Dear design office,

We supply tools to panel builders and switchgear fitters. They cut flat busbar to length in small workshops and site huts, often where there is no power, and sawing is slow and leaves chips near live gear. We would like a bench-mounted hydraulic busbar cutter with its own hand pump. We expect to sell 600 a year.

It must cross-cut bar from 20 to 150 mm wide: copper up to 10 mm thick, aluminium up to 12 mm and mild steel up to 6 mm. Both cut ends are used, so both must stay flat. No more than 12 mm of bar may be lost at a cut.

One person works it. The hand force must not pass 350 N, and a cut in the widest bar should take no more than five minutes by hand. For long runs our customers have 700 bar pumps, which must connect through a G3/8 (ISO 228) port. The tool itself must guard against pressure above 700 bar.

It will be bolted to a bench with M12 bolts, but it also travels in vans, often lying on its side. It must not leak there, nor need bleeding when it is stood up again. Two people carry it, so keep it under 35 kg. With the lever down it has to go into a locker 750 mm high.

Cutting edges wear, and a fitter should be able to change them with hand tools.

We build in our own works, which has CNC turning and milling, grinding, sheet metal work, welding and assembly. Our regular suppliers do castings, forgings, extrusions, plastic and rubber moulding, springs, heat treatment, plating and painting, and the usual hydraulic and fastener catalogues are open to us.

Kind regards,
Product manager, workshop tools

---

**Two flat ends from one cut**

A single shear supports the bar on one side of the cut and bends the other. Both ends are wanted, so I punch a narrow strip out between two fixed blades and let the strip take the bend. The price is twice the cut area and some lost bar. The moving blade is 9 mm thick with a 0.5 mm gap each side, so the loss is at most 10 mm.

A flat blade would shear 2 × 150 × 10 = 3,000 mm² of copper at once. At 185 MPa that is 555 kN, far too much for a portable tool. I cut an inverted V into the blade. It meets both edges of the bar first and works inward, which also centres the bar.

With 22° slopes and a 50 mm radius at the crown, the load peaks as the crown touches the bar. About 860 mm² is then being sheared, so 10 mm copper needs 159 kN. Steel of 6 mm needs 390 mm² × 300 MPa = 117 kN. Aluminium of 12 mm needs 1,160 mm² × 130 MPa = 150 kN. A 15° slope would save 8 mm of stroke but ask 185 kN in copper.

The window is 155 mm wide and 20 mm high. The crown starts 46.4 mm above the sill, so a 48 mm stroke carries it 1.6 mm past.

**Bore, plunger and patience**

At 700 bar a 60 mm bore gives 2,827 mm² × 70 MPa = 198 kN, or a good 196 kN after the return spring and seal drag, which leaves about a quarter over the copper cut for friction. A 55 mm bore gives 166 kN, too close.

The pump plunger is caught between two targets. At 8 mm it needs 50.3 mm² × 70 MPa = 3.5 kN. The hand works 332 mm from the link pin and the plunger 28 mm from it, a ratio of 11.9, so the hand gives about 300 N. A 9 mm plunger would ask 375 N. A 7 mm one would need 213 strokes for the full travel, over five minutes at 40 strokes a minute. The 8 mm plunger travels 16.6 mm and moves the ram 0.29 mm a stroke, so 163 strokes take 4.1 minutes. A second, larger plunger for the idle travel would save strokes, but adds a change-over valve; long runs have the outside pump.

The pump stands on the cylinder's axis. That costs height, but the height is there, and it lets lever and steadying handle swivel together to suit the user.

**A closed frame, built from plate**

An open C would let bar in from the side. Its single column, with the 52.5 mm width and twin 19.2 mm plates I use per side, would carry 198 kN at 103.75 mm: 20.5 kN·m, or about 1,160 MPa. So the frame is closed, with an arm on each side of the bar.

Two U-shaped cheeks of toughened 42CrMo4 stand either side of 9.2 mm C45 spacers. The cheeks guide the blade's faces and the spacers its edges. Two 12 mm upper plates tie the cheeks to the head, into which the cylinder is screwed. Four M16 class 12.9 bolts carry the force in double shear, 49.5 kN on each 201 mm² plane, or 246 MPa. Their plain shanks must pass through both plates, so two washers under each nut take up the shank that stands out.

The waste strip drops between the cheeks and leaves by an arch in the rear cheek and foot. The arch weakens that sill: about 54 mm of height is left over its crown, and the fixed blade's rebate and screw holes cut into that. Its bending stress isn't worked out yet; that must be done before release, and the rear cheek made thicker if it proves weak. It is the first place to measure under full load.

**Pressure parts**

The cylinder and its valve block are one piece of 42CrMo4, which saves a high-pressure joint. The 9 mm wall sees 273 MPa of hoop stress at the bore, and 343 MPa when the 70 MPa of radial pressure is added.

Two balls under the plunger serve as intake and delivery valves. The release is a ball held on its seat by a screwed stem; one turn back frees it, and a pin keeps the stem from coming out. The overload poppet closes a 1.5 mm hole, so its spring must hold 1.77 mm² × 70 MPa = 124 N.

**Oil that may lie down**

A plain vented tank would leak or draw air on its side. The oil therefore sits in a closed nitrile bladder, which shrinks as oil leaves. A vented aluminium can protects it and squeezes its two beads into grooves. A full stroke draws 136 cm³ from a fill of 320 cm³.

That leaves the closed bladder little room for oil that an outside pump drives through the overload valve. So a low-pressure relief valve, not a plain plug, closes the filling port. It opens at 0.5 bar, and an open hose, which isn't in the model yet, is to fit its tail and lead back to the pump's tank. The oil's own weight puts only about 0.01 bar on it, so it stays shut in the van.

**Lifting the blade again**

A coil spring round the ram gives about 11 N/mm × 43 mm = 470 N at the top. I allow 300 N for seal drag, and ram and blade weigh about 30 N. The spring is wider than the head is thick, so each upper plate has a pocket for it.

**What is cut, cast and turned**

At 600 a year, profiles in plate are laser-cut, then drilled, milled or ground where they carry load, guide or take another part. Feet and table are S235, bent once. Blades are D2, drilled before hardening and ground after. The head, handle mount and lever socket have shapes that would waste much bar, so they are investment-cast with stock on the working faces. Cylinder, ram, barrel, plunger and valves are turned. The can is spun; bladder and grips are moulded.

Seals, balls, screws, dowels, clips, the 700 bar coupler and the bladder's relief valve with its hose are bought.

**Building it**

The release valve goes into the cylinder first, then barrel, overload valve, bladder, can, handle mount and plunger. Ram and spring follow, and the head is screwed on under a press. A selected shim brings the release knob to the front. Cheeks and spacers are clamped, reamed together and dowelled. Feet and table are fitted, the drive is lowered in with its blade, and the upper plates go on with the carrying rings between them. Hold-down, guides, link, lever and handle come last; then the tool is filled, bled and test-cut.

**Against the brief**

- Bar sizes: the force is met by calculation, 196 kN against 159 kN at most; the frame's strength isn't shown until the rear sill has its sum. The side guides close on bar from 16 to 150 mm wide. Cutting forces are to be tested. Copper of 12 mm would need 214 kN and is beyond the tool.
- Flat ends: to be tested.
- Bar lost: met, 10 mm at most, against 12 mm.
- Hand force: 300 N before seal friction, against 350 N; to be tested.
- Time: 4.1 minutes at 40 strokes a minute; to be tested with users. Narrow bar saves little, because the crown must still come down.
- Outside pump: met, G3/8 at 700 bar, with the release closed.
- Pressure limit: met with the hand pump, as set. Missed as yet with an outside pump that runs past 700 bar: the spilled oil can leave the bladder through its relief valve and hose, but how far the pressure climbs at that pump's full flow is not known. Both valves must be tested at that flow before release; until then that pump needs its own relief valve. The adjusting screw can be turned up to about 920 bar before its thread ends, so the setting is locked with a nut.
- Travel on its side: the closed bladder answers it; to be tested.
- Mass: met, 30.7 kg against 35 kg.
- Height: met, 640 mm to the lever's tip with the lever down, against 750 mm.
- Bench: met, four 14 mm holes for M12.
- Changing edges: met with hand tools, but unevenly. The fixed blades lift out through the window once the table is off. The moving blade is slower: the ring pivots stand in its way, so the four M16 bolts and an upper plate come off before the head lifts out.

The return spring is the tightest part. It reaches about 1,050 MPa at full stroke, and with unground ends it would be only 1.7 mm from solid. It is therefore ordered with ground ends: its 6.8 coils of 5.3 mm wire then close at 36 mm, 7 mm below the 43 mm left at full stroke. The stress comes from the low head, and stays open: the spring's fatigue life must be calculated from the wire's data, and the head made taller for a longer spring if it falls short. I also ask for the spring to be renewed with the piston seal.

design.py (build123d, millimetres) builds the pieces and their assembly, and ends with product, the parts list, where each made piece names the folder of its shop programs. Its other words: bodies: what moves as one, the first standing still; joins: how the copies of a body hold; joints: a tree, each at 0 in the pose drawn; holds_by: the pair that keeps a setting, or hand, or load; flexible: thin and springy; stops: copies that meet at the end of a range; loops: pins that close a linkage; springs: their two ends; order: each copy with the way it comes from, and how far; show: about six seconds of the product at work; yearly: how many are made in a year; spec: the ratings, loads, sizes and flows of such a product; fills: oil, gas, sand, potting or vacuum in a vessel, not drawn; tolerances: datums, sizes and fits that matter, by piece. Part 1 of 2:

FILE: design.py
"""Hydraulic busbar cutter with its own hand pump: 196 kN at 700 bar, for bar up to 150 x 10 in copper, 12 in aluminium and 6 in steel."""
from math import asin, atan2, cos, degrees, radians, sin, sqrt, tan

from build123d import *


# Frame; heights are above the bench
FRAME_W, FRAME_BOTTOM, FRAME_TOP, FRAME_CORNER = 260, 10, 210, 10
CHEEK_T, SPACER_T, PLATE_T = 19.2, 9.2, 12  # cheeks and spacers are ground, so that their stack is as thick as the head
FACE_Y = SPACER_T / 2 + CHEEK_T
SILL_Z, WINDOW_W, WINDOW_H, THROAT_W = 95, 155, 20, 132
BOLT_X, FOOT_BOLT_Z, TABLE_BOLT_Z, CHEEK_BOLT_Z, PLATE_BOLT_Z = 102.5, 29, 78, 129, 180
HEAD_BOLT_X, HEAD_BOLT_Z = 38.5, 232
M14_HOLE, M16_HOLE, FOOT_HOLE = 14.5, 16.3, 15
DOWEL_D, DOWEL_L, DOWEL_HEIGHTS = 12, 40, (53, 154)  # the dowels set the spacers to the blade, and tie the cheeks together
DOWEL_DEPTH = DOWEL_L - CHEEK_T - SPACER_T + 1.5
M14_HEIGHTS = (FOOT_BOLT_Z, TABLE_BOLT_Z, CHEEK_BOLT_Z)
M16_PLACES = [(s * x, z) for x, z in ((BOLT_X, PLATE_BOLT_Z), (HEAD_BOLT_X, HEAD_BOLT_Z)) for s in (-1, 1)]
# Outlines are corners (x, y) or (x, y, radius); a symmetric one lists its right half
FRAME_SIDE = [(FRAME_W / 2 - FRAME_CORNER, FRAME_BOTTOM), (FRAME_W / 2, FRAME_BOTTOM + FRAME_CORNER),
              (FRAME_W / 2, FRAME_TOP - FRAME_CORNER), (FRAME_W / 2 - FRAME_CORNER, FRAME_TOP)]
CHEEK_HALF = [*FRAME_SIDE, (THROAT_W / 2, FRAME_TOP, 2), (THROAT_W / 2, SILL_Z + WINDOW_H, 2),
              (WINDOW_W / 2, SILL_Z + WINDOW_H, 1), (WINDOW_W / 2, SILL_Z)]
PLATE_X, PLATE_TOP_X, PLATE_TOP, PLATE_SHOULDER, PLATE_KEEL, KEEL_R = 126, 56.5, 250, 200, 137, 150
PLATE_HALF = [(0, PLATE_KEEL, KEEL_R), (PLATE_X, 159, 2), (PLATE_X, PLATE_SHOULDER, 3), (PLATE_TOP_X, PLATE_TOP, 5)]
LOZENGE_HALF = [(0, 156.5, 30), (61, 174, 6), (61, 191, 6), (40, 205, 6)]
SHEET_T, BEND_R = 5, 5
FOOT_X, BENCH_HOLE, BENCH_X, BENCH_Y, FOOT_SLOT, FOOT_SLOT_Z = 120, 14, 83, 28, (141, 8), 32
FOOT_UPRIGHT = [(FOOT_X, 44, 5), (72.5, 54, 20)]
FOOT_SOLE = [(FOOT_X, 48, 20), (80, 48, 15), (57, 26, 5)]
REAR_SOLE, REAR_BENCH_X, REAR_BENCH_Y = [(FOOT_X, 26, 10), (108, 57, 12)], 94, 42  # its bench bolts stand clear of the nuts
EXIT_Z, EXIT_R = 18, 110  # the arch in rear cheek and rear foot, through which the bent waste strip comes out
TABLE_X, TABLE_DEPTH, TABLE_LEG, HEAD_SEAT_D = 121.5, 70, 30, 22
SLOT_X, SLOT_Y, SLOT_RUN, SLOT_W = 67.5, 37, 87, 5.8  # for the square neck of a DIN 603 M5 bolt
GUIDE_W, GUIDE_L, GUIDE_T, GUIDE_REACH, GUIDE_X = 40, 58, 6, 29, 77
PEG_D, PEG_H, PEGS = SLOT_W - 0.2, 2, (-13, 6.8)  # two pegs run in the table's slot and keep the guide square

# Carrying rings
PIVOT_X, PIVOT_Z, PIVOT_D, PIVOT_HOLE, TRUNNION_D, TRUNNION_L = 76, 221, 14, 6.5, 6.2, 7
PIVOT_L = 2 * FACE_Y - 1
RING_WIRE, RING_R, RING_REACH, RING_BAR, RING_SEAM = 8, 9, 52, 54, 0.4
RING_DROP = PIVOT_Z - FRAME_TOP - RING_WIRE / 2
RING_X = PIVOT_X + sqrt(((PIVOT_D + RING_WIRE) / 2) ** 2 - RING_DROP ** 2) + RING_R

# Blades and hold-down
BLADE_T, BLADE_W, BLADE_TOP, VEE_W, RAKE = 9, WINDOW_W - 0.6, 200, 150, 22
BLADE_H = BLADE_TOP - SILL_Z - WINDOW_H
CROWN_R, STROKE, BLADE_GAP = 50, 48, 0.5
DIE_H, DIE_T, DIE_CORNER, DIE_BEVEL, DIE_PITCH, CHUTE_DEPTH = 18, 7.5, 6.5, 2, 55, 1.5
DIE_BACK_Y = BLADE_T / 2 + BLADE_GAP + DIE_T
REBATE_DEPTH, REBATE_R = DIE_BACK_Y - SPACER_T / 2, DIE_CORNER - 1
DIE_SCREWS, DIE_SCREW_BORES = (-DIE_PITCH, 0, DIE_PITCH), [(11, 6.2, 180), (6.6, CHEEK_T, 180)]
BLADE_PIN_D, BLADE_PIN_DROP, BLADE_PIN_HEAD, BLADE_PIN_HEAD_H = 14, 14.5, 21, 5
PAD_AF, PAD_HEX_H, PAD_NECK_D, PAD_H, PAD_Z, PAD_THREAD, STUD_L = 16, 13, 11, 18, 109, 12, 40

# Head; heights are above its underside
HEAD_Z, BLOCK_X, BLOCK_H, HEAD_H, COLLAR_D, LOCK_H = 210, 80, 40, 78, 95, 65
FLANK_H = BLOCK_H + 0.5  # the collar overhangs the upper plates without touching them
SPRING_SEAT_H, SPRING_SEAT_D, COLLAR_FLOOR_H, COLLAR_THREAD, COLLAR_PITCH = 29, 60, 51, 76, 2
SPRING_POCKET = (40, HEAD_Z + SPRING_SEAT_H - 2, 6.5)  # width, lower edge and depth of the return spring's room in each upper plate
SHIM_BORE, SHIM_D, SHIM_T = 61, 73, 1  # the shim is picked so that the tight cylinder has its knob in front
COLLAR_UNDERCUT = (COLLAR_THREAD + 0.5, COLLAR_FLOOR_H, 4)  # a groove is root diameter, start, width

# Cylinder; heights are above its mouth
CYLINDER_Z = HEAD_Z + COLLAR_FLOOR_H + SHIM_T
CYLINDER_D, VALVE_BLOCK_D, VALVE_BLOCK_H, GALLERY_H, CAN_SEAT_H = 78, 88, 77, 98, 113
BORE, BORE_DEPTH, RECESS_D, RECESS_DEPTH, DECK_H, CYLINDER_H, SPIGOT_D = 60, 85, 40, 1.5, 128, 139, 84.4
RUN_OUT_D, RUN_OUT_L, ROOF_R = BORE + 0.2, 3.5, 2.5  # the bore ends in a rounded run-out
SPIGOT_GROOVE = (79, 117, 6)
COLLAR_RELIEF = (COLLAR_THREAD - 3, HEAD_Z + HEAD_H - CYLINDER_Z - 4, 4)
LOCK_FACE, LOCK_SPOT, LOCK_SPOT_H = 36, 12, HEAD_Z + LOCK_H - CYLINDER_Z  # the locking screw bears on a flat below the thread
GALLERY_Z, DECK_Z = CYLINDER_Z + GALLERY_H, CYLINDER_Z + DECK_H
PORT_D, PORT_PITCH, PORT_WASHER_T = 16.66, 1.337, 1.5  # the coupler's port is G3/8, ISO 228, sealed by a copper washer
COUPLER_FACE, COUPLER_SPOT, RELEASE_FACE, RELEASE_SPOT, OVERLOAD_X, RETURN_Y, FILLER_Y = 42, 24, 43, 16, 31, -19.5, 30
# Drillings are steps of (diameter, depth, point angle)
BARREL_PORT, BARREL_SEAL = [(20, 25.5, 180), (18.5, 28, 180), (8, 35, 180), (4.5, 53, 118)], (24, 1.55, 180)
COUPLER_PORT = [(PORT_D, 13, 180), (15.25, 15.5, 180), (6.5, 74, 118)]
FILLER_PORT, FILLER_PASSAGE = [(10, 9, 180), (9, 14, 118)], [(6, 31, 118)]
RELEASE_PORT, RELEASE_LEAD_IN = [(10, 13.5, 180), (8, 24.5, 180), (6.8, 30, 118), (3.5, 42, 118)], (11, 0, 60)
OVERLOAD_PORT = [(10, 12.5, 180), (9, 14.5, 118), (4, 30, 118)]
RETURN_PORT, STOP_PIN_PORT = [(4, 29, 118)], [(4, 35, 118)]

# Ram; heights are above the floor of its slot
ROD_D, FORK_D, FORK_L, FORK_SLOT = 42, 40, 27.5, BLADE_T + 0.2
FORK_FLAT, PISTON_H, STOP_D, ROD_PLAY, PISTON_PLAY = 17, 17, 47.5, 0.08, 0.1
RAM_H = CYLINDER_Z + BORE_DEPTH - BLADE_TOP
STOP_H = HEAD_Z + SPRING_SEAT_H + STROKE - BLADE_TOP
CUP_GROOVE, BACKUP_T = (50, RAM_H - RUN_OUT_L - 8, 8), 1.5

# Can and pump; the barrel's heights are above its lower shoulder
CAN_WALL, NECK_D, NECK_Z, CAN_SHOULDER_Z, MOUNT_Z, MOUNT_H = 1.5, 34, 483, 468, 493, 22
CAN_ROOF_Z = MOUNT_Z - 0.4 - CAN_WALL
CAN_HOLE, CAN_VENT_Z = 26.5, 457
BLADDER_BORE, BLADDER_WALL, BEAD_H, BEAD_SQUEEZE = 82, 1.2, 3, 0.6
NUT_AF, NUT_H = 22, 15
NUT_THREAD, NUT_PITCH, NUT_LIP, NUT_HOLE, NOSE_L, FINE_PITCH = 18, 1, 2.5, 11.5, 9.5, 1.5
NUT_BORES = [(NUT_THREAD, NOSE_L + 1.5 * NUT_PITCH, 180), (NUT_THREAD - NUT_PITCH, NUT_H - NUT_LIP, 180)]
BARREL_STUB, BARREL_D, BARREL_FOOT_D, BARREL_FOOT_H, BARREL_AF = 23, 26, 34, 34, 30
BARREL_Z, BARREL_FLAT_H = CYLINDER_Z + CYLINDER_H, BARREL_FOOT_H + 1
MOUNT_SEAT_H = MOUNT_Z - BARREL_Z
BARREL_H = MOUNT_SEAT_H + MOUNT_H + NOSE_L
SHANK_D, SHANK_H, NECK_GROOVE = 28, 89.5, (25, 81.5, 6)
JOURNAL_D, JOURNAL_PLAY, JOURNAL_R, END_PLAY, THRUST_WASHER = 22, 0.06, 0.8, 0.15, (18, 25, 1.5)  # the mount swivels on the barrel
JOURNAL_TOP_H = MOUNT_SEAT_H + MOUNT_H - THRUST_WASHER[2]
PLUNGER_D, PLUNGER_PLAY, PLUNGER_TOP, PLUNGER_FLAT_L = 11, 0.03, 7, 18
PUMP_BORE, PLUNGER_TIP_L, TIP_PLAY, GUIDE_BORE, GUIDE_DEPTH, OUTLET_D, VENT_D, INTAKE_H = 8, 31, 0.08, 13, 63, 4, 3, 23
PUMP_BORES = [(GUIDE_BORE, GUIDE_DEPTH, 180), (PUMP_BORE, GUIDE_DEPTH + PLUNGER_TIP_L + 1, 118)]
DELIVERY_BORES = [(8, 37, 118), (OUTLET_D, BARREL_STUB + BARREL_H - PUMP_BORES[1][1] - 0.5, 118)]  # both balls lie close under the plunger
PUMP_LEAD_INS = [(GUIDE_BORE + 1, 0, 60), (PUMP_BORE + 1, GUIDE_DEPTH, 60)]
INTAKE_PORT = [(10, 10, 180), (9, 11.5, 180), (4.8, 17.5, 180)]

# Valves
VALVE_AF, VALVE_THREAD, VALVE_PITCH, VALVE_WASHER_T = 14, 10, 1, 1
SMALL_BALL, DELIVERY_BALL, BALL_LIFT = 5, 7, 1.25
INTAKE_STUB, INTAKE_HEAD, INTAKE_BORES, FILTER_D, FILTER_T = 12, 5.5, [(6, 3.5, 118), (3.5, 18, 118)], 9, 2
INTAKE_PILOT_D, INTAKE_PILOT_L = 8.6, 2.5  # the pilot fills the port beyond its thread
OVERLOAD_STUB, OVERLOAD_H, ORIFICE, SPILL_H = 12, 47, 1.5, 12
OVERLOAD_BORES, OVERLOAD_INLET = [(10, 13.4, 180), (8.5, 41, 180)], (3, 13, 118)  # the thread ends before the screw can block the poppet
POPPET_D, POPPET_TIP, POPPET_CONE, POPPET_FLANGE, POPPET_STEM, POPPET_L = 7, 0.6, 3, 1.5, 4.5, 28
STEM_PITCH, STEM_SHOULDER, STEM_L, STEM_END_D, STEM_FLAT, STEM_GROOVE = 1.25, 29, 41, 8, 3.3, (7.6, 21, 2.2)
STEM_RELIEF, STOP_PIN_X = (5, 13, 6), 4.8  # the stop pin passes beside this neck, and keeps the stem in
KNOB_D, KNOB_ROOT_D, KNOB_HUB_D, KNOB_HUB_L, KNOB_T, KNOB_LOBES, FLUTE_D, DOME_D, DOME_H = 34, 28.5, 18, 12, 9, 8, 10, 22, 2

# Lever linkage and handles
SWIVEL, LEVER_ANGLE, LEVER_MAX = 20, 8.5, 52
CRANK, LINK_L, LINK_W, LINK_T, LINK_TAIL = 28, 44, 16, 8, (10, -21)
PIN_D, PIN_PLAY, PIN_HEAD_D, PIN_HEAD_H, EAR_R, EARS_W, EAR_GAP = 6, 0.04, 11, 2, 10, 18, 8.6
PIN_GROOVE, BLADE_PIN_GROOVE = (5, EARS_W + 0.4, 0.75), (10, FORK_D / 2 - BLADE_PIN_HEAD_H + FORK_FLAT + 0.3, 1.25)  # DIN 6799
MOUNT_D, SLEEVE_D, SLEEVE_FROM, SLEEVE_TO = 35, 30, 21, 55
MOUNT_RECESS, MOUNT_MOUTH = (THRUST_WASHER[1] + 0.5, THRUST_WASHER[2] + END_PLAY, 180), (JOURNAL_D + 2 * JOURNAL_R, 0, 90)
SOCKET_D, SOCKET_FROM, SOCKET_TO, SOCKET_RISE = 26, -40, 24, 22
TUBE_D, TUBE_WALL, LEVER_L, HANDLE_L, LEVER_THREAD_L = 20, 3, 390, 375, 22
TUBE_MOUTH = (TUBE_D - 2 * TUBE_WALL + 1.6, 0, 90)
# Both tubes bend on their full wall in long plain seats; the lever is screwed M20 x 1.5 behind its seat, the handle is pinned
SLEEVE_BORE, HANDLE_PIN_D, HANDLE_PIN_AT = (TUBE_D + 0.1, 32, 180), 5, 10
SOCKET_BORES = [(TUBE_D + 0.15, SOCKET_TO - SOCKET_FROM - TUBE_D, 180), (TUBE_D, SOCKET_TO - SOCKET_FROM, 180)]
HANDLE_X = SLEEVE_TO - SLEEVE_BORE[1]
GRIP_D, GRIP_WAIST_D, GRIP_L, GRIP_END, GRIP_BORE, GRIP_WAISTS = 30, 27.5, 100, 4, 19, (12, 38, 62, 86)

# Coil springs as wire, outside diameter, active coils, free length; the return spring is of oil-tempered SiCr wire, preset, its ends closed and ground
SPRINGS = {"Return spring": (5.3, 58.5, 4.8, 134), "Delivery spring": (0.5, 6.5, 20, 48),
           "Intake spring": (0.3, 4.3, 10, 8.5), "Overload spring": (1.5, 8, 11, 33.5)}


def seat_depth(chamber, hole, ball):
    """How deep a ball's centre lies when it shuts the hole at the point of a drilled chamber."""
    return chamber[1] + (chamber[0] - hole[0]) / 2 / tan(radians(chamber[2] / 2)) - sqrt(ball ** 2 - hole[0] ** 2) / 2


def nest(ball, spring):
    """How far a ball's centre stands off the end of its spring."""
    wire, outer = SPRINGS[spring][:2]
    return sqrt(ball ** 2 - (outer - 2 * wire) ** 2) / 2


def lean(lever):
    return degrees(asin(CRANK * (1 - cos(radians(lever))) / LINK_L))


def plunger_z(lever):
    return LINK_Z + LINK_L * cos(radians(lean(lever))) + CRANK * sin(radians(lever))


# Places that follow from the sizes
LINK_Z = MOUNT_Z + MOUNT_H / 2
LEAN_MAX = lean(LEVER_MAX)
PLUNGER_PIN_H = plunger_z(LEVER_ANGLE) - (BARREL_Z + BARREL_H - GUIDE_DEPTH) + PLUNGER_TIP_L
PLUNGER_STOP_H = MOUNT_Z + MOUNT_H + NUT_H - NUT_LIP - plunger_z(LEVER_MAX) + PLUNGER_PIN_H
TIP_GROOVE, WIPER_GROOVE = (5.6, 3, 3.2), (10.6, PLUNGER_STOP_H - 7.5, 2.2)  # the guide land runs in oil below the wiper
GUIDE_LAND = (PLUNGER_TIP_L + 4, WIPER_GROOVE[1] + 1)
RELEASE_BALL_Y = seat_depth(*RELEASE_PORT[2:], SMALL_BALL) - RELEASE_FACE
STOP_PIN_Y = (RELEASE_BALL_Y - SMALL_BALL / 2 - STEM_RELIEF[1] - STEM_PITCH
              - sqrt((STOP_PIN_PORT[0][0] / 2) ** 2 - (STOP_PIN_X - RELEASE_PORT[1][0] / 2) ** 2))
DELIVERY_BALL_Z = BARREL_Z - BARREL_STUB + seat_depth(*DELIVERY_BORES, DELIVERY_BALL)
INTAKE_Y, INTAKE_Z = BARREL_AF / 2 + VALVE_WASHER_T, BARREL_Z + INTAKE_H
INTAKE_BALL_Y = INTAKE_Y - INTAKE_STUB + seat_depth(*INTAKE_BORES, SMALL_BALL)
OVERLOAD_Z = DECK_Z + VALVE_WASHER_T
POPPET_Z = OVERLOAD_Z + OVERLOAD_H - OVERLOAD_BORES[1][1] - (ORIFICE - POPPET_TIP) / 2 / tan(radians(30))
POPPET_SEAT_Z = POPPET_Z + POPPET_CONE + POPPET_FLANGE
ADJUSTER_Z = POPPET_SEAT_Z + 26.2  # the spring then holds 700 bar
POPPET_LIFT = ADJUSTER_Z - POPPET_Z - POPPET_L
SPRING_ENDS = {"Return spring": ((0, 0, HEAD_Z + SPRING_SEAT_H), (0, 0, BLADE_TOP + RAM_H - PISTON_H)),
               "Delivery spring": ((0, 0, BARREL_Z - BARREL_PORT[2][1]), (0, 0, DELIVERY_BALL_Z - nest(DELIVERY_BALL, "Delivery spring"))),
               "Intake spring": ((0, BARREL_AF / 2 - INTAKE_PORT[2][1], INTAKE_Z), (0, INTAKE_BALL_Y - nest(SMALL_BALL, "Intake spring"), INTAKE_Z)),
               "Overload spring": ((OVERLOAD_X, 0, ADJUSTER_Z), (OVERLOAD_X, 0, POPPET_SEAT_Z))}


def symmetric(half):
    return half + [(-x, *rest) for x, *rest in reversed(half) if x]


def outline(corners):
    """A polygon, rounded at the corners that give a radius."""
    with BuildSketch() as sketch:
        with BuildLine():
            Polyline([corner[:2] for corner in corners], close=True)
        make_face()
        for x, y, radius in (corner for corner in corners if len(corner) == 3):
            fillet(sketch.vertices().sort_by_distance((x, y, 0))[0], radius)
    face = sketch.face()
    return face if face.normal_at().Z > 0 else -face


def steps(start, *lands):
    """The (radius, z) contour of a shaft; a land is diameter, end, chamfer at its start, chamfer at its end."""
    contour = []
    for d, end, first, last in lands:
        contour += [(d / 2 - first, start), (d / 2, start + first), (d / 2, end - last), (d / 2 - last, end)]
        start = end
    return list(dict.fromkeys(contour))


def turned(contour, *grooves):
    """The solid inside a contour about Z, less its grooves."""
    with BuildPart() as part:
        with BuildSketch(Plane.XZ):
            add(outline([(0, contour[0][1]), *contour, (0, contour[-1][1])]))
            for root, start, width in grooves:
                with Locations((root / 2, start)):
                    Rectangle(root, width, align=Align.MIN, mode=Mode.SUBTRACT)
        revolve(axis=Axis.Z)
    return part.part


def drill(at, along, bores):
    """Cuts a stepped drilling into the part being built."""
    for d, depth, point in bores:
        corners = list(dict.fromkeys([(0, 0), (d / 2, 0), (d / 2, depth), (0, depth + d / 2 * tan(radians(90 - point / 2)))]))
        add(Plane(at, z_dir=along) * Solid.revolve(Plane.XZ * outline(corners), 360, Axis.Z), mode=Mode.SUBTRACT)


def hexagon(across_flats):
    """Trims the part being built to a hexagon about Z."""
    prism = Solid.extrude(Pos(0, 0, -50) * outline([(across_flats / sqrt(3) * cos(radians(a)), across_flats / sqrt(3) * sin(radians(a)))
                                                    for a in range(0, 360, 60)]), (0, 0, 100))
    add(prism, mode=Mode.INTERSECT)


def hex_land(across_flats, end):
    """The land of hexagon bar: its corners, chamfered at both ends to just inside the flats."""
    return (1.16 * across_flats, end, 0.09 * across_flats, 0.09 * across_flats)


# Turned contours
PIVOT = steps(-PIVOT_L / 2 - TRUNNION_L, (TRUNNION_D, -PIVOT_L / 2, 0.5, 0), (PIVOT_D, PIVOT_L / 2, 0.5, 0.5),
              (TRUNNION_D, PIVOT_L / 2 + TRUNNION_L, 0, 0.5))
BLADE_PIN = steps(-BLADE_PIN_HEAD_H, (BLADE_PIN_HEAD, 0, 0.5, 0), (BLADE_PIN_D - 0.1, BLADE_PIN_GROOVE[1] + 4, 0, 0.8))
LEVER_PIN = steps(-PIN_HEAD_H, (PIN_HEAD_D, 0, 0.8, 0), (PIN_D - PIN_PLAY, PIN_GROOVE[1] + 2.4, 0, 0.4))
PAD = steps(0, hex_land(PAD_AF, PAD_HEX_H), (PAD_NECK_D, PAD_H, 0, 0.5))
COLLAR = steps(BLOCK_H, (COLLAR_D, HEAD_H, 0, 1.5))
COLLAR_BORE = steps(0, (ROD_D, SPRING_SEAT_H, 0, 0), (SPRING_SEAT_D, COLLAR_FLOOR_H, 0, 0),
                    (COLLAR_UNDERCUT[0], sum(COLLAR_UNDERCUT[1:]), 0, 0), (COLLAR_THREAD, HEAD_H - 1, 0, 0), (CYLINDER_D + 0.5, HEAD_H, 0, 0))
CYLINDER = steps(0, (COLLAR_THREAD, sum(COLLAR_RELIEF[1:]), 1.5, 0), (CYLINDER_D, VALVE_BLOCK_H, 0, 0), (VALVE_BLOCK_D, CAN_SEAT_H, 2, 0),
                 (SPIGOT_D, SPIGOT_GROOVE[1], 0, 0.5), (BLADDER_BORE, DECK_H, 0, 1.5), (BARREL_FOOT_D, CYLINDER_H, 0, 0.5))
CYLINDER_BORE = [(BORE / 2 + 1.5, 0), (BORE / 2, 4), (BORE / 2, BORE_DEPTH - RUN_OUT_L)]
RUN_OUT = [(RUN_OUT_D / 2, BORE_DEPTH - RUN_OUT_L + 0.8), (RUN_OUT_D / 2, BORE_DEPTH, ROOF_R)]
RAM = steps(-FORK_L, (FORK_D, 0, 0.5, 0), (ROD_D - ROD_PLAY, STOP_H, 0.5, 0), (STOP_D, RAM_H - PISTON_H, 0, 0),
            (BORE - PISTON_PLAY, RAM_H, 0.5, ROOF_R))
BARREL = [*steps(-BARREL_STUB, (BARREL_PORT[0][0], 0, 1, 0), (BARREL_FOOT_D, BARREL_FOOT_H, 0.5, 0.5), (SHANK_D, SHANK_H, 0, 1), (BARREL_D, MOUNT_SEAT_H, 0, 0)),
          ((JOURNAL_D - JOURNAL_PLAY) / 2, MOUNT_SEAT_H, JOURNAL_R),
          *steps(MOUNT_SEAT_H, (JOURNAL_D - JOURNAL_PLAY, JOURNAL_TOP_H, 0, 0.3), (NUT_THREAD, BARREL_H, 0, 0.6))[1:]]
BARREL_RELIEFS = [(17.7, -3, 3), (NUT_THREAD - 1.4, JOURNAL_TOP_H, 2)]
PLUNGER = steps(0, (PUMP_BORE - TIP_PLAY, PLUNGER_TIP_L, 0.5, 0), (GUIDE_BORE - 1, GUIDE_LAND[0], 0.2, 0), (GUIDE_BORE - PLUNGER_PLAY, GUIDE_LAND[1], 0.2, 0),
                (GUIDE_BORE - 0.2, PLUNGER_STOP_H, 0, 0), (PLUNGER_D, PLUNGER_PIN_H + PLUNGER_TOP, 0, 1))
NUT = steps(0, hex_land(NUT_AF, NUT_H))
INTAKE_SEAT = steps(-INTAKE_STUB, (INTAKE_PILOT_D, INTAKE_PILOT_L - INTAKE_STUB, 0.2, 0), (VALVE_THREAD, 0, 0.7, 0), hex_land(VALVE_AF, INTAKE_HEAD))
OVERLOAD_BODY = steps(-OVERLOAD_STUB, (VALVE_THREAD, 0, 0.6, 0), hex_land(VALVE_AF, OVERLOAD_H))
VALVE_RELIEF = (8.7, -2, 2)
POPPET = [(POPPET_TIP / 2, 0), (POPPET_TIP / 2 + POPPET_CONE * tan(radians(30)), POPPET_CONE),
          *steps(POPPET_CONE, (POPPET_D, POPPET_CONE + POPPET_FLANGE, 0, 0), (POPPET_STEM, POPPET_L, 0, 0.5))]
STEM = steps(0, (5, 5, 0.3, 0), (RELEASE_PORT[1][0], sum(STEM_RELIEF[1:]), 0.8, 0), (RELEASE_PORT[0][0] - 0.08, STEM_SHOULDER, 0.5, 0),
             (STEM_END_D - 0.05, STEM_L, 0, 0.5))
KNOB = steps(0, (KNOB_HUB_D, KNOB_HUB_L, 0.5, 0), (KNOB_D, KNOB_HUB_L + KNOB_T, 1, 1))
LEVER_TUBE, HANDLE_TUBE = (steps(0, (TUBE_D, length, 1, 0)) for length in (LEVER_L, HANDLE_L))
BASE = (Align.CENTER, Align.CENTER, Align.MIN)


EXIT_HALF = [(WINDOW_W / 2, 0), (WINDOW_W / 2, EXIT_Z, 5), (0, EXIT_Z + WINDOW_W / 2 * tan(radians(RAKE)), EXIT_R)]
DOWELS = [(x, z) for x in (-BOLT_X, BOLT_X) for z in DOWEL_HEIGHTS]


def make_cheek():
    with BuildPart() as part:
        extrude(outline(symmetric(CHEEK_HALF)), CHEEK_T)
        for x in (-BOLT_X, BOLT_X):
            with Locations([(x, z) for z in M14_HEIGHTS]):
                Hole(M14_HOLE / 2)
            with Locations((x, PLATE_BOLT_Z)):
                Hole(M16_HOLE / 2)
        with BuildSketch(Plane.XY.offset(CHEEK_T)):  # rebate for the fixed blade
            add(outline(symmetric([(WINDOW_W / 2, SILL_Z - DIE_H, REBATE_R), (WINDOW_W / 2, SILL_Z)])))
        extrude(amount=-REBATE_DEPTH, mode=Mode.SUBTRACT)
        with Locations((0, SILL_Z / 2, CHEEK_T)):  # chute that lets the waste strip fall
            Box(WINDOW_W, SILL_Z, 2 * CHUTE_DEPTH, mode=Mode.SUBTRACT)
        for x in DIE_SCREWS:
            drill((x, SILL_Z - DIE_H / 2, 0), (0, 0, 1), DIE_SCREW_BORES)
        for x, z in DOWELS:
            drill((x, z, CHEEK_T), (0, 0, -1), [(DOWEL_D, DOWEL_DEPTH, 118)])
    return part.part


def make_rear_cheek():
    with BuildPart() as part:
        add(make_cheek())
        extrude(outline(symmetric(EXIT_HALF)), CHEEK_T, mode=Mode.SUBTRACT)
        with Locations(DOWELS):
            Hole(DOWEL_D / 2)
    return part.part


def spacer_outline(edge):
    """The guiding edge has a lead-in for the blade at its top."""
    return outline([(edge, FRAME_BOTTOM), *FRAME_SIDE, (edge + 2, FRAME_TOP), (edge, FRAME_TOP - 6)])


def make_spacer():
    with BuildPart() as part:
        extrude(spacer_outline(WINDOW_W / 2), SPACER_T)
        for heights, d in ((M14_HEIGHTS, M14_HOLE), ([PLATE_BOLT_Z], M16_HOLE), (DOWEL_HEIGHTS, DOWEL_D)):
            with Locations([(BOLT_X, z) for z in heights]):
                Hole(d / 2)
    return part.part


POCKET_HALF = [(SPRING_POCKET[0] / 2, SPRING_POCKET[1], 5.5), (SPRING_POCKET[0] / 2, PLATE_TOP + 7)]


def make_upper_plate():
    with BuildPart() as part:
        with BuildSketch():
            add(outline(symmetric(PLATE_HALF)))
            add(outline(symmetric(LOZENGE_HALF)), mode=Mode.SUBTRACT)
            with Locations(M16_PLACES):
                Circle(M16_HOLE / 2, mode=Mode.SUBTRACT)
            with Locations((-PIVOT_X, PIVOT_Z), (PIVOT_X, PIVOT_Z)):
                Circle(PIVOT_HOLE / 2, mode=Mode.SUBTRACT)
        extrude(amount=PLATE_T)
        extrude(Pos(0, 0, PLATE_T) * outline(symmetric(POCKET_HALF)), -SPRING_POCKET[2], mode=Mode.SUBTRACT)
        drill((0, PLATE_KEEL, PLATE_T / 2), (0, 1, 0), [(6, 25, 180)])  # M6 for the hold-down
    return part.part


def angle(half_width, upright, flat):
    """A bent angle with its heel on the X axis, trimmed to the outlines of its legs along Z and Y."""
    far = 100
    with BuildPart() as part:
        with BuildSketch(Plane.YZ):
            add(outline([(0, 0, BEND_R + SHEET_T), (far, 0), (far, SHEET_T), (SHEET_T, SHEET_T, BEND_R), (SHEET_T, far), (0, far)]))
        extrude(amount=half_width, both=True)
        for plane, leg in ((Plane.XZ, upright), (Plane.XY, flat)):
            with BuildSketch(plane):
                add(outline(symmetric([(half_width, 0), *leg])))
            extrude(amount=far, both=True, mode=Mode.INTERSECT)
    return part.part


def make_foot():
    with BuildPart() as part:
        add(angle(FOOT_X, FOOT_UPRIGHT, FOOT_SOLE))
        with BuildSketch(Plane.XZ):
            with Locations((0, FOOT_SLOT_Z)):
                SlotOverall(*FOOT_SLOT)
            with Locations((-BOLT_X, FOOT_BOLT_Z), (BOLT_X, FOOT_BOLT_Z)):
                Circle(FOOT_HOLE / 2)
        extrude(amount=-SHEET_T, mode=Mode.SUBTRACT)
        with Locations((-BENCH_X, BENCH_Y), (BENCH_X, BENCH_Y)):  # for M12 bench bolts
            Hole(BENCH_HOLE / 2)
    return part.part


def make_rear_foot():
    with BuildPart() as part:
        add(angle(FOOT_X, FOOT_UPRIGHT, REAR_SOLE))
        with BuildSketch(Plane.XZ):
            add(outline(symmetric(EXIT_HALF)))
            with Locations((-BOLT_X, FOOT_BOLT_Z), (BOLT_X, FOOT_BOLT_Z)):
                Circle(FOOT_HOLE / 2)
        extrude(amount=-FOOT_X, mode=Mode.SUBTRACT)
        with Locations((-REAR_BENCH_X, REAR_BENCH_Y), (REAR_BENCH_X, REAR_BENCH_Y)):
            Hole(BENCH_HOLE / 2)
    return part.part


TABLE_UPRIGHT, TABLE_SHELF = [(TABLE_X, TABLE_LEG, 10)], [(TABLE_X, TABLE_DEPTH, 6)]


def make_table():
    with BuildPart() as part:
        add(angle(TABLE_X, TABLE_UPRIGHT, TABLE_SHELF))
        with BuildSketch(), Locations((-SLOT_X, SLOT_Y), (SLOT_X, SLOT_Y)):
            SlotCenterToCenter(SLOT_RUN, SLOT_W)
        extrude(amount=SHEET_T, mode=Mode.SUBTRACT)
        for x in (-BOLT_X, BOLT_X):  # the bolt heads are spot-faced into the bend
            drill((x, SHEET_T + BEND_R, SILL_Z - TABLE_BOLT_Z), (0, -1, 0), [(HEAD_SEAT_D, BEND_R, 180), (M14_HOLE, SHEET_T + BEND_R, 180)])
    return part.part


def make_side_guide():
    with BuildPart() as part:
        with BuildSketch(), Locations((GUIDE_W / 2 - GUIDE_REACH, 0)):
            RectangleRounded(GUIDE_W, GUIDE_L, 4)
        extrude(amount=GUIDE_T)
        with Locations([(x, 0, -PEG_H) for x in PEGS]):
            Cylinder(PEG_D / 2, PEG_H, align=BASE)
        Hole(SLOT_W / 2)
    return part.part


BLADE_HALF = [(0, VEE_W / 2 * tan(radians(RAKE)) - BLADE_H, CROWN_R), (VEE_W / 2, -BLADE_H), (BLADE_W / 2, -BLADE_H), (BLADE_W / 2, 0)]


def make_moving_blade():
    """Both faces shear, so the raked V is square across its thickness."""
    with BuildPart() as part:
        extrude(outline(symmetric(BLADE_HALF)), BLADE_T / 2, both=True)
        with Locations((0, -BLADE_PIN_DROP)):  # wider than the pin, which only lifts the blade
            Hole(M14_HOLE / 2)
    return part.part


DIE_HALF = [(BLADE_W / 2, -DIE_H, DIE_CORNER), (BLADE_W / 2, 0)]


def make_fixed_blade():
    """Screwed from outside the cheek, and low enough to lift out through the window."""
    with BuildPart() as part:
        extrude(outline(symmetric(DIE_HALF)), DIE_T)
        with Locations([(x, -DIE_H / 2) for x in DIE_SCREWS]):
            Hole(6 / 2)  # M6
        split(bisect_by=Plane(Pos(0, 0, DIE_T) * Rot(DIE_BEVEL, 0, 0)), keep=Keep.BOTTOM)  # clearance bevel under the edge
    return part.part


def make_blade_pin():
    return turned(BLADE_PIN, BLADE_PIN_GROOVE)


def make_hold_down_pad():
    with BuildPart() as part:
        add(turned(PAD))
        hexagon(PAD_AF)
        drill((0, 0, PAD_H), (0, 0, -1), [(6, PAD_THREAD, 180), (5, PAD_THREAD + 2, 118)])
    return part.part


def make_ring_pivot():
    return turned(PIVOT)


RING_CENTRES = [(0, 0), (RING_REACH, -RING_BAR / 2), (RING_REACH, RING_BAR / 2)]
RING_HEADING = -Vector(RING_CENTRES[2]).normalized()
RING_BUTT = Vector(RING_CENTRES[2]) / 2 + RING_HEADING.rotate(Axis.Z, -90) * RING_R


def make_carrying_ring():
    """A triangle of rod whose ends meet in the middle of one leg."""
    with BuildSketch() as path:
        add(outline(RING_CENTRES))
        offset(amount=RING_R)
    with BuildPart() as part:
        with BuildSketch(Plane(RING_BUTT, z_dir=RING_HEADING)):
            Circle(RING_WIRE / 2)
        sweep(path=path.wire())
        with Locations(Plane(RING_BUTT, z_dir=RING_HEADING)):
            Cylinder(RING_WIRE, RING_SEAM, mode=Mode.SUBTRACT)
    return part.part


SHOULDER_SLOPE = (PLATE_TOP - PLATE_SHOULDER) / (PLATE_X - PLATE_TOP_X)
NOSE_H = PIVOT_Z + PIVOT_D / 2 + 1 - HEAD_Z
BLOCK_HALF = [(THROAT_W / 2 - 1, 0), (THROAT_W / 2 - 1, NOSE_H, 11), (BLOCK_X, NOSE_H),
              (BLOCK_X, BLOCK_H - (BLOCK_X - PLATE_TOP_X) * SHOULDER_SLOPE), (PLATE_TOP_X, BLOCK_H)]


def make_head():
    """The spring's seat opens through both flanks, which vents the room under the piston."""
    with BuildPart() as part:
        extrude(Plane.XZ * outline(symmetric(BLOCK_HALF)), FACE_Y, both=True)
        add(turned(COLLAR))
        with Locations((0, -2 * FACE_Y), (0, 2 * FACE_Y)):
            Box(COLLAR_D, 2 * FACE_Y, FLANK_H, align=BASE, mode=Mode.SUBTRACT)
        add(turned(COLLAR_BORE), mode=Mode.SUBTRACT)
        with Locations(Plane.XZ), Locations([(x, HEAD_BOLT_Z - HEAD_Z) for x in (-HEAD_BOLT_X, HEAD_BOLT_X)]):
            Hole(M16_HOLE / 2)
        drill((-COLLAR_D / 2, 0, LOCK_H), (1, 0, 0), [(6, 12, 180)])  # M6 for the locking screw
    return part.part


def make_cylinder():
    """Cylinder and valve block in one; a cross gallery joins coupler, bore and the valves."""
    with BuildPart() as part:
        add(turned(CYLINDER, COLLAR_RELIEF, SPIGOT_GROOVE))
        add(turned(CYLINDER_BORE + RUN_OUT), mode=Mode.SUBTRACT)
        drill((0, 0, BORE_DEPTH), (0, 0, 1), [(RECESS_D, RECESS_DEPTH, 180)])
        drill((0, 0, CYLINDER_H), (0, 0, -1), [BARREL_SEAL, *BARREL_PORT])
        drill((OVERLOAD_X, 0, DECK_H), (0, 0, -1), OVERLOAD_PORT)
        drill((0, RETURN_Y, DECK_H), (0, 0, -1), RETURN_PORT)
        drill((STOP_PIN_X, STOP_PIN_Y, DECK_H), (0, 0, -1), STOP_PIN_PORT)
        drill((-COUPLER_FACE, 0, GALLERY_H), (1, 0, 0), COUPLER_PORT)
        drill((-COUPLER_FACE, 0, GALLERY_H), (-1, 0, 0), [(COUPLER_SPOT, 5, 180)])
        drill((0, -RELEASE_FACE, GALLERY_H), (0, 1, 0), [*RELEASE_PORT, RELEASE_LEAD_IN])
        drill((0, RELEASE_FACE, GALLERY_H), (0, -1, 0), FILLER_PORT)
        drill((0, FILLER_Y, DECK_H), (0, 0, -1), FILLER_PASSAGE)
        for way in (-1, 1):
            drill((0, way * RELEASE_FACE, GALLERY_H), (0, way, 0), [(RELEASE_SPOT, 5, 180)])
        drill((-LOCK_FACE, 0, LOCK_SPOT_H), (-1, 0, 0), [(LOCK_SPOT, 5, 180)])
    return part.part


def make_ram():
    with BuildPart() as part:
        add(turned(RAM, CUP_GROOVE))
        with Locations((0, 0, -FORK_L), (0, FORK_FLAT + FORK_SLOT / 2, -FORK_L)):  # the blade's slot, and a flat for the pin's clip
            Box(BORE, FORK_SLOT, FORK_L, align=BASE, mode=Mode.SUBTRACT)
        drill((0, -FORK_D / 2, -BLADE_PIN_DROP), (0, 1, 0), [(BLADE_PIN_HEAD + 1, BLADE_PIN_HEAD_H, 180), (BLADE_PIN_D, FORK_D, 180)])
    return part.part


VENT_H = BARREL_H - GUIDE_DEPTH + VENT_D


def make_pump_barrel():
    """Its spanner flats are free below the intake port."""
    with BuildPart() as part:
        add(turned(BARREL, NECK_GROOVE, *BARREL_RELIEFS))
        with Locations((0, -BARREL_AF), (0, BARREL_AF)):  # spanner flats
            Box(BARREL_FOOT_D, BARREL_AF, BARREL_FLAT_H, align=BASE, mode=Mode.SUBTRACT)
        drill((0, 0, -BARREL_STUB), (0, 0, 1), DELIVERY_BORES)
        drill((0, 0, BARREL_H), (0, 0, -1), PUMP_BORES + PUMP_LEAD_INS)
        drill((0, BARREL_AF / 2, INTAKE_H), (0, -1, 0), INTAKE_PORT)
        drill((0, 0, VENT_H), (0, 1, 0), [(VENT_D, BARREL_D, 180)])  # lets oil to the plunger's step and guide
    return part.part


def make_plunger():
    with BuildPart() as part:
        add(turned(PLUNGER, TIP_GROOVE, WIPER_GROOVE))
        with Locations([(0, y, PLUNGER_PIN_H + PLUNGER_TOP - PLUNGER_FLAT_L) for y in (-LINK_T, LINK_T)]):
            Box(PLUNGER_D, LINK_T, PLUNGER_FLAT_L, align=BASE, mode=Mode.SUBTRACT)
        with Locations(Plane.XZ), Locations((0, PLUNGER_PIN_H)):
            Hole(PIN_D / 2)
    return part.part


def make_barrel_nut():
    """A union nut, with thread lock: it clamps the thrust washer above the mount, and its lip ends the plunger's upstroke."""
    with BuildPart() as part:
        add(turned(NUT))
        hexagon(NUT_AF)
        Hole(NUT_HOLE / 2)
        drill((0, 0, 0), (0, 0, 1), NUT_BORES)
    return part.part


def make_intake_seat():
    with BuildPart() as part:
        add(turned(INTAKE_SEAT, VALVE_RELIEF))
        hexagon(VALVE_AF)
        drill((0, 0, -INTAKE_STUB), (0, 0, 1), INTAKE_BORES)
        drill((0, 0, INTAKE_HEAD), (0, 0, -1), [(FILTER_D, FILTER_T + 0.5, 180)])
    return part.part


def make_overload_body():
    with BuildPart() as part:
        add(turned(OVERLOAD_BODY, VALVE_RELIEF))
        hexagon(VALVE_AF)
        Hole(ORIFICE / 2)
        drill((0, 0, OVERLOAD_H), (0, 0, -1), OVERLOAD_BORES)
        drill((0, 0, -OVERLOAD_STUB), (0, 0, 1), [OVERLOAD_INLET])
        with Locations(Plane.XZ), Locations((0, SPILL_H)):
            Hole(VENT_D / 2)
    return part.part


def make_overload_poppet():
    return turned(POPPET)


def make_release_stem():
    with BuildPart() as part:
        add(turned(STEM, STEM_RELIEF, STEM_GROOVE))
        with Locations((STEM_FLAT + STEM_END_D / 2, 0, STEM_SHOULDER + 2)):  # flat for the knob's set screw
            Box(STEM_END_D, STEM_END_D, STEM_L, align=BASE, mode=Mode.SUBTRACT)
    return part.part


DOME_R, KNOB_BORE_L = (DOME_D ** 2 / 4 + DOME_H ** 2) / (2 * DOME_H), STEM_L - STEM_SHOULDER + 2


def make_release_knob():
    with BuildPart() as part:
        with Locations((0, 0, KNOB_HUB_L + KNOB_T + DOME_H - DOME_R)):
            Sphere(DOME_R)
        split(bisect_by=Plane.XY.offset(KNOB_HUB_L + KNOB_T))
        add(turned(KNOB))
        with PolarLocations((KNOB_ROOT_D + FLUTE_D) / 2, KNOB_LOBES, 180 / KNOB_LOBES):
            Hole(FLUTE_D / 2)
        drill((0, 0, 0), (0, 0, 1), [(STEM_END_D, KNOB_BORE_L, 118)])
        drill((0, 0, KNOB_HUB_L / 2), (1, 0, 0), [(4, KNOB_HUB_D, 180)])  # M4
    return part.part


def can_contour(wall):
    """The can's inside (wall 0) or outside, from its roof down to the rim."""
    drift = wall * tan(atan2((VALVE_BLOCK_D - NECK_D) / 2, NECK_Z - CAN_SHOULDER_Z) / 2) - 1
    neck, body = NECK_D / 2 - CAN_WALL + wall, VALVE_BLOCK_D / 2 - CAN_WALL + wall
    return [(neck, -wall, 1.5 + wall), (neck, CAN_ROOF_Z - NECK_Z - drift, 4 - wall),
            (body, CAN_ROOF_Z - CAN_SHOULDER_Z - drift, 3 + wall), (body, CAN_ROOF_Z - CYLINDER_Z - CAN_SEAT_H)]


def make_reservoir():
    with BuildPart() as part:
        add(turned(can_contour(CAN_WALL)))
        add(turned(can_contour(0)), mode=Mode.SUBTRACT)
        Hole(CAN_HOLE / 2)
        drill((0, 0, CAN_ROOF_Z - CAN_VENT_Z), (0, 1, 0), [(VENT_D, VALVE_BLOCK_D, 180)])  # lets air round the bladder
    return part.part


# The bladder's heights are above its lower bead
BLADDER_Z = CYLINDER_Z + SPIGOT_GROOVE[1]
BLADDER_SHOULDER_H, BLADDER_NECK_H, BLADDER_H = CAN_SHOULDER_Z - 4 - BLADDER_Z, NECK_Z - 4 - BLADDER_Z, BARREL_Z + sum(NECK_GROOVE[1:]) - BLADDER_Z
LOWER_BEAD_R, UPPER_BEAD_R = (d / 2 - CAN_WALL + BEAD_SQUEEZE for d in (VALVE_BLOCK_D, NECK_D))


def bladder_wall(wall):
    return [(BLADDER_BORE / 2 + wall, BLADDER_SHOULDER_H + 0.6 * wall, 4 + wall), (SHANK_D / 2 + wall, BLADDER_NECK_H + 0.6 * wall, 4 - wall)]


BLADDER_INSIDE = [(SPIGOT_GROOVE[0] / 2, 0), (SPIGOT_GROOVE[0] / 2, BEAD_H), (BLADDER_BORE / 2, BEAD_H), *bladder_wall(0),
                  (SHANK_D / 2, BLADDER_H - BEAD_H), (NECK_GROOVE[0] / 2, BLADDER_H - BEAD_H), (NECK_GROOVE[0] / 2, BLADDER_H)]
BLADDER_OUTSIDE = [(LOWER_BEAD_R, 0), (LOWER_BEAD_R, BEAD_H - 1), (BLADDER_BORE / 2 + BLADDER_WALL, BEAD_H + 1.5), *bladder_wall(BLADDER_WALL),
                   (SHANK_D / 2 + BLADDER_WALL, BLADDER_H - BEAD_H - 0.5), (UPPER_BEAD_R, BLADDER_H - BEAD_H + 0.5), (UPPER_BEAD_R, BLADDER_H - 1),
                   (UPPER_BEAD_R - BEAD_SQUEEZE, BLADDER_H)]


def make_bladder():
    """Holds the oil without air and shrinks as it leaves; the can rides up a ramp onto each bead and squeezes it into its groove."""
    with BuildPart() as part:
        add(turned(BLADDER_OUTSIDE))
        add(turned(BLADDER_INSIDE), mode=Mode.SUBTRACT)
    return part.part


def mount_casting():
    with BuildPart() as part:
        with BuildSketch(Plane.XZ), Locations((-CRANK / 2, 0)):
            SlotCenterToCenter(CRANK, 2 * EAR_R)
        extrude(amount=EARS_W / 2, both=True)
        with BuildSketch():
            Circle(MOUNT_D / 2)
            Rectangle(SLEEVE_FROM, SLEEVE_D - 1, align=(Align.MIN, Align.CENTER))
        extrude(amount=MOUNT_H / 2, both=True)
        add(Plane.YZ * turned([(SLEEVE_D / 2, SLEEVE_FROM), (SLEEVE_D / 2, SLEEVE_TO, 2)]))
        # the floor of the fork is slanted to clear the link
        top, knee = ((LINK_W / 2 + 1 + z * sin(radians(LEAN_MAX))) / cos(radians(LEAN_MAX)) - CRANK for z in (MOUNT_H / 2, 3))
        fork = [(-2 * CRANK, MOUNT_H / 2), (top, MOUNT_H / 2), (knee, 3), (knee, 0), (top, -MOUNT_H / 2), (-2 * CRANK, -MOUNT_H / 2)]
        extrude(Plane.XZ * outline(fork), EAR_GAP / 2, both=True, mode=Mode.SUBTRACT)
    return part.part


def make_handle_mount():
    with BuildPart() as part:
        add(mount_casting())
        Hole(JOURNAL_D / 2)
        drill((0, 0, MOUNT_H / 2), (0, 0, -1), [MOUNT_RECESS])
        drill((0, 0, -MOUNT_H / 2), (0, 0, 1), [MOUNT_MOUTH])
        drill((SLEEVE_TO, 0, 0), (-1, 0, 0), [SLEEVE_BORE])
        drill((HANDLE_X + HANDLE_PIN_AT, 0, 0), (0, 1, 0), [(HANDLE_PIN_D, SLEEVE_D, 180)])
        with Locations(Plane.XZ), Locations((-CRANK, 0)):
            Hole(PIN_D / 2)
    return part.part


def socket_casting():
    lobe = EAR_R - 0.5
    with BuildPart() as part:
        with BuildSketch(Plane.XZ), Locations((-CRANK / 2, 0)):
            add(outline(symmetric([(CRANK / 2 - EAR_R, 4, 3.5), (CRANK / 2 - EAR_R, -EAR_R, lobe),
                                   (CRANK / 2 + EAR_R, -EAR_R, lobe), (CRANK / 2 + EAR_R, SOCKET_RISE)])))
        extrude(amount=EARS_W / 2, both=True)
        Box(4 * CRANK, EAR_GAP, 2 * SOCKET_RISE, mode=Mode.SUBTRACT)
        add(Pos(0, 0, SOCKET_RISE) * (Plane.YZ * turned([(SOCKET_D / 2, SOCKET_FROM, 1), (SOCKET_D / 2, SOCKET_TO, 1)])))
    return part.part


def make_lever_socket():
    with BuildPart() as part:
        add(socket_casting())
        drill((SOCKET_TO, 0, SOCKET_RISE), (-1, 0, 0), SOCKET_BORES)
        with Locations(Plane.XZ), Locations((0, 0), (-CRANK, 0)):
            Hole(PIN_D / 2)
    return part.part


def make_link():
    with BuildPart() as part:
        with BuildSketch():
            with Locations((0, LINK_L / 2)):
                SlotCenterToCenter(LINK_L, LINK_W, rotation=90)
            add(outline([(-LINK_W / 4, -LINK_W / 3), (*LINK_TAIL, 0.5), (LINK_W / 2, 0)]))
            with Locations((0, 0), (0, LINK_L)):
                Circle(PIN_D / 2, mode=Mode.SUBTRACT)
        extrude(amount=LINK_T / 2, both=True)
    return part.part


def make_lever_pin():
    return turned(LEVER_PIN, PIN_GROOVE)


def hollow(contour, bore, *mouth):
    with BuildPart() as part:
        add(turned(contour))
        Hole(bore / 2)
        drill((0, 0, 0), (0, 0, 1), mouth)
    return part.part


def make_lever_tube():
    return hollow(LEVER_TUBE, TUBE_D - 2 * TUBE_WALL, TUBE_MOUTH)


def make_fixed_handle():
    with BuildPart() as part:
        add(hollow(HANDLE_TUBE, TUBE_D - 2 * TUBE_WALL, TUBE_MOUTH))
        drill((0, 0, HANDLE_PIN_AT), (0, 1, 0), [(HANDLE_PIN_D, TUBE_D, 180)])
    return part.part


def grip_body():
    crest, waist = GRIP_D / 2, GRIP_WAIST_D / 2
    with BuildPart() as part:
        with BuildSketch(Plane.XZ):
            with BuildLine():
                Polyline((waist - 2, GRIP_L), (0, GRIP_L), (0, 0), (crest, 0), (crest, 3), (waist, GRIP_WAISTS[0]))
                for a, b in zip(GRIP_WAISTS, GRIP_WAISTS[1:]):
                    ThreePointArc((waist, a), (crest, (a + b) / 2), (waist, b))
                ThreePointArc((waist, b), (crest - 0.3, b + 5), (waist - 2, GRIP_L))
            make_face()
        revolve(axis=Axis.Z)
    return part.part


def make_grip():
    with BuildPart() as part:
        add(grip_body())
        Cylinder(GRIP_BORE / 2, GRIP_L - GRIP_END, align=BASE, mode=Mode.SUBTRACT)
    return part.part


def ring(bore, outside, height):
    return hollow(steps(0, (outside, height, 0, 0)), bore)


def make_cylinder_shim():
    return ring(SHIM_BORE, SHIM_D, SHIM_T)


def make_spring(name):
    (wire, outer, _, _), (start, end) = SPRINGS[name], SPRING_ENDS[name]
    return ring(outer - 2 * wire, outer, (Vector(end) - Vector(start)).length)


def fitted_spring(name):
    start, end = SPRING_ENDS[name]
    return Plane(start, z_dir=Vector(end) - Vector(start)).location * make_spring(name)

# Bought parts
def socket_screw(d, length, key, head=0):
    """ISO 4762, or without a head ISO 4026."""
    top = d if head else 0
    with BuildPart() as part:
        add(turned(steps(-length, (d, 0, 0.6, 0), *[(head, d, 0, d / 10)] * bool(head))))
        with BuildSketch(Plane.XY.offset(top)):
            RegularPolygon(key / 2, 6, major_radius=False)
        extrude(amount=-0.5 * d, mode=Mode.SUBTRACT)
    return part.part


def nut(d, across_flats, height, *collar):
    with BuildPart() as part:
        add(hollow(steps(0, hex_land(across_flats, height), *collar), d))
        hexagon(across_flats)
    return part.part


def o_ring(bore, cord):
    return Torus((bore + cord) / 2, cord / 2)


def split_ring(bore, outside, thickness, gap=0.2):
    """A backup ring, or with a wide gap an E-clip."""
    with BuildPart() as part:
        add(ring(bore, outside, thickness))
        with Locations((outside / 2, 0)):
            Box(outside, gap, thickness, align=BASE, mode=Mode.SUBTRACT)
    return part.part


def make_coach_bolt():
    with BuildPart() as part:
        add(turned([(6.5, -3, 2.5), (6.5, 0), (2.5, 0), (2.5, 20)]))
        Box(5, 5, 3.5, align=BASE)
    return part.part


def make_wing_nut():
    with BuildPart() as part:
        extrude(Plane.XZ * outline(symmetric([(4, 2), (9.5, 6), (13.5, 13, 2), (8, 13, 2), (3.5, 6.5)])), 1, both=True)
        Cone(5, 4, 6.5, align=BASE)
        Hole(5 / 2)
    return part.part


FLANGE_D, NIPPLE_D, NIPPLE_L, COUPLER_D, COUPLER_L, COUPLER_MOUTH = 22, 18, 24, 30, 47, (16, 14, 180)


def make_coupler():
    with BuildPart() as part:
        add(hollow(steps(PORT_WASHER_T - 12, (PORT_D, PORT_WASHER_T, 1, 0), (FLANGE_D, 7, 0, 1), (NIPPLE_D, NIPPLE_L, 0, 0),
                         (COUPLER_D - 2, NIPPLE_L + 5, 2, 0), (COUPLER_D, NIPPLE_L + 15, 0.5, 0.5), (COUPLER_D - 2, COUPLER_L, 0, 1)), 6))
        drill((0, 0, COUPLER_L), (0, 0, -1), [COUPLER_MOUTH])
        with Locations((0, 0, NIPPLE_L + 5)), PolarLocations(COUPLER_D / 2, 36):  # the sleeve's knurl
            Box(1, 1, 10, rotation=(0, 0, 45), align=BASE, mode=Mode.SUBTRACT)
    return part.part


def make_bladder_relief_valve():
    """Closes the filling port, and lets oil out of an overfull bladder into a hose on its tail; drawn shut."""
    with BuildPart() as part:
        add(turned(steps(-8, (VALVE_THREAD, 0, 0.6, 0), hex_land(VALVE_AF, 8), (8, 19, 0, 0), (9, 23, 0, 1))))
        hexagon(VALVE_AF)
        drill((0, 0, -8), (0, 0, 1), [(6, 8, 118)])
        drill((0, 0, 23), (0, 0, -1), [(5, 17, 118)])
    return part.part


def make_piston_seal():
    """A U-cup, open toward the oil; its outer lip is drawn as it stands free."""
    root, bore = CUP_GROOVE[0] / 2, BORE / 2
    with BuildPart() as part:
        with BuildSketch(Plane.XZ):
            add(outline([(root, 0), (bore - 0.1, 0), (bore - 0.1, 3), (bore + 0.7, 6), (bore - 0.6, 6), (bore - 1.6, 2.5), (root + 1.6, 2.5), (root + 1.2, 6), (root, 6)]))
        revolve(axis=Axis.Z)
    return part.part
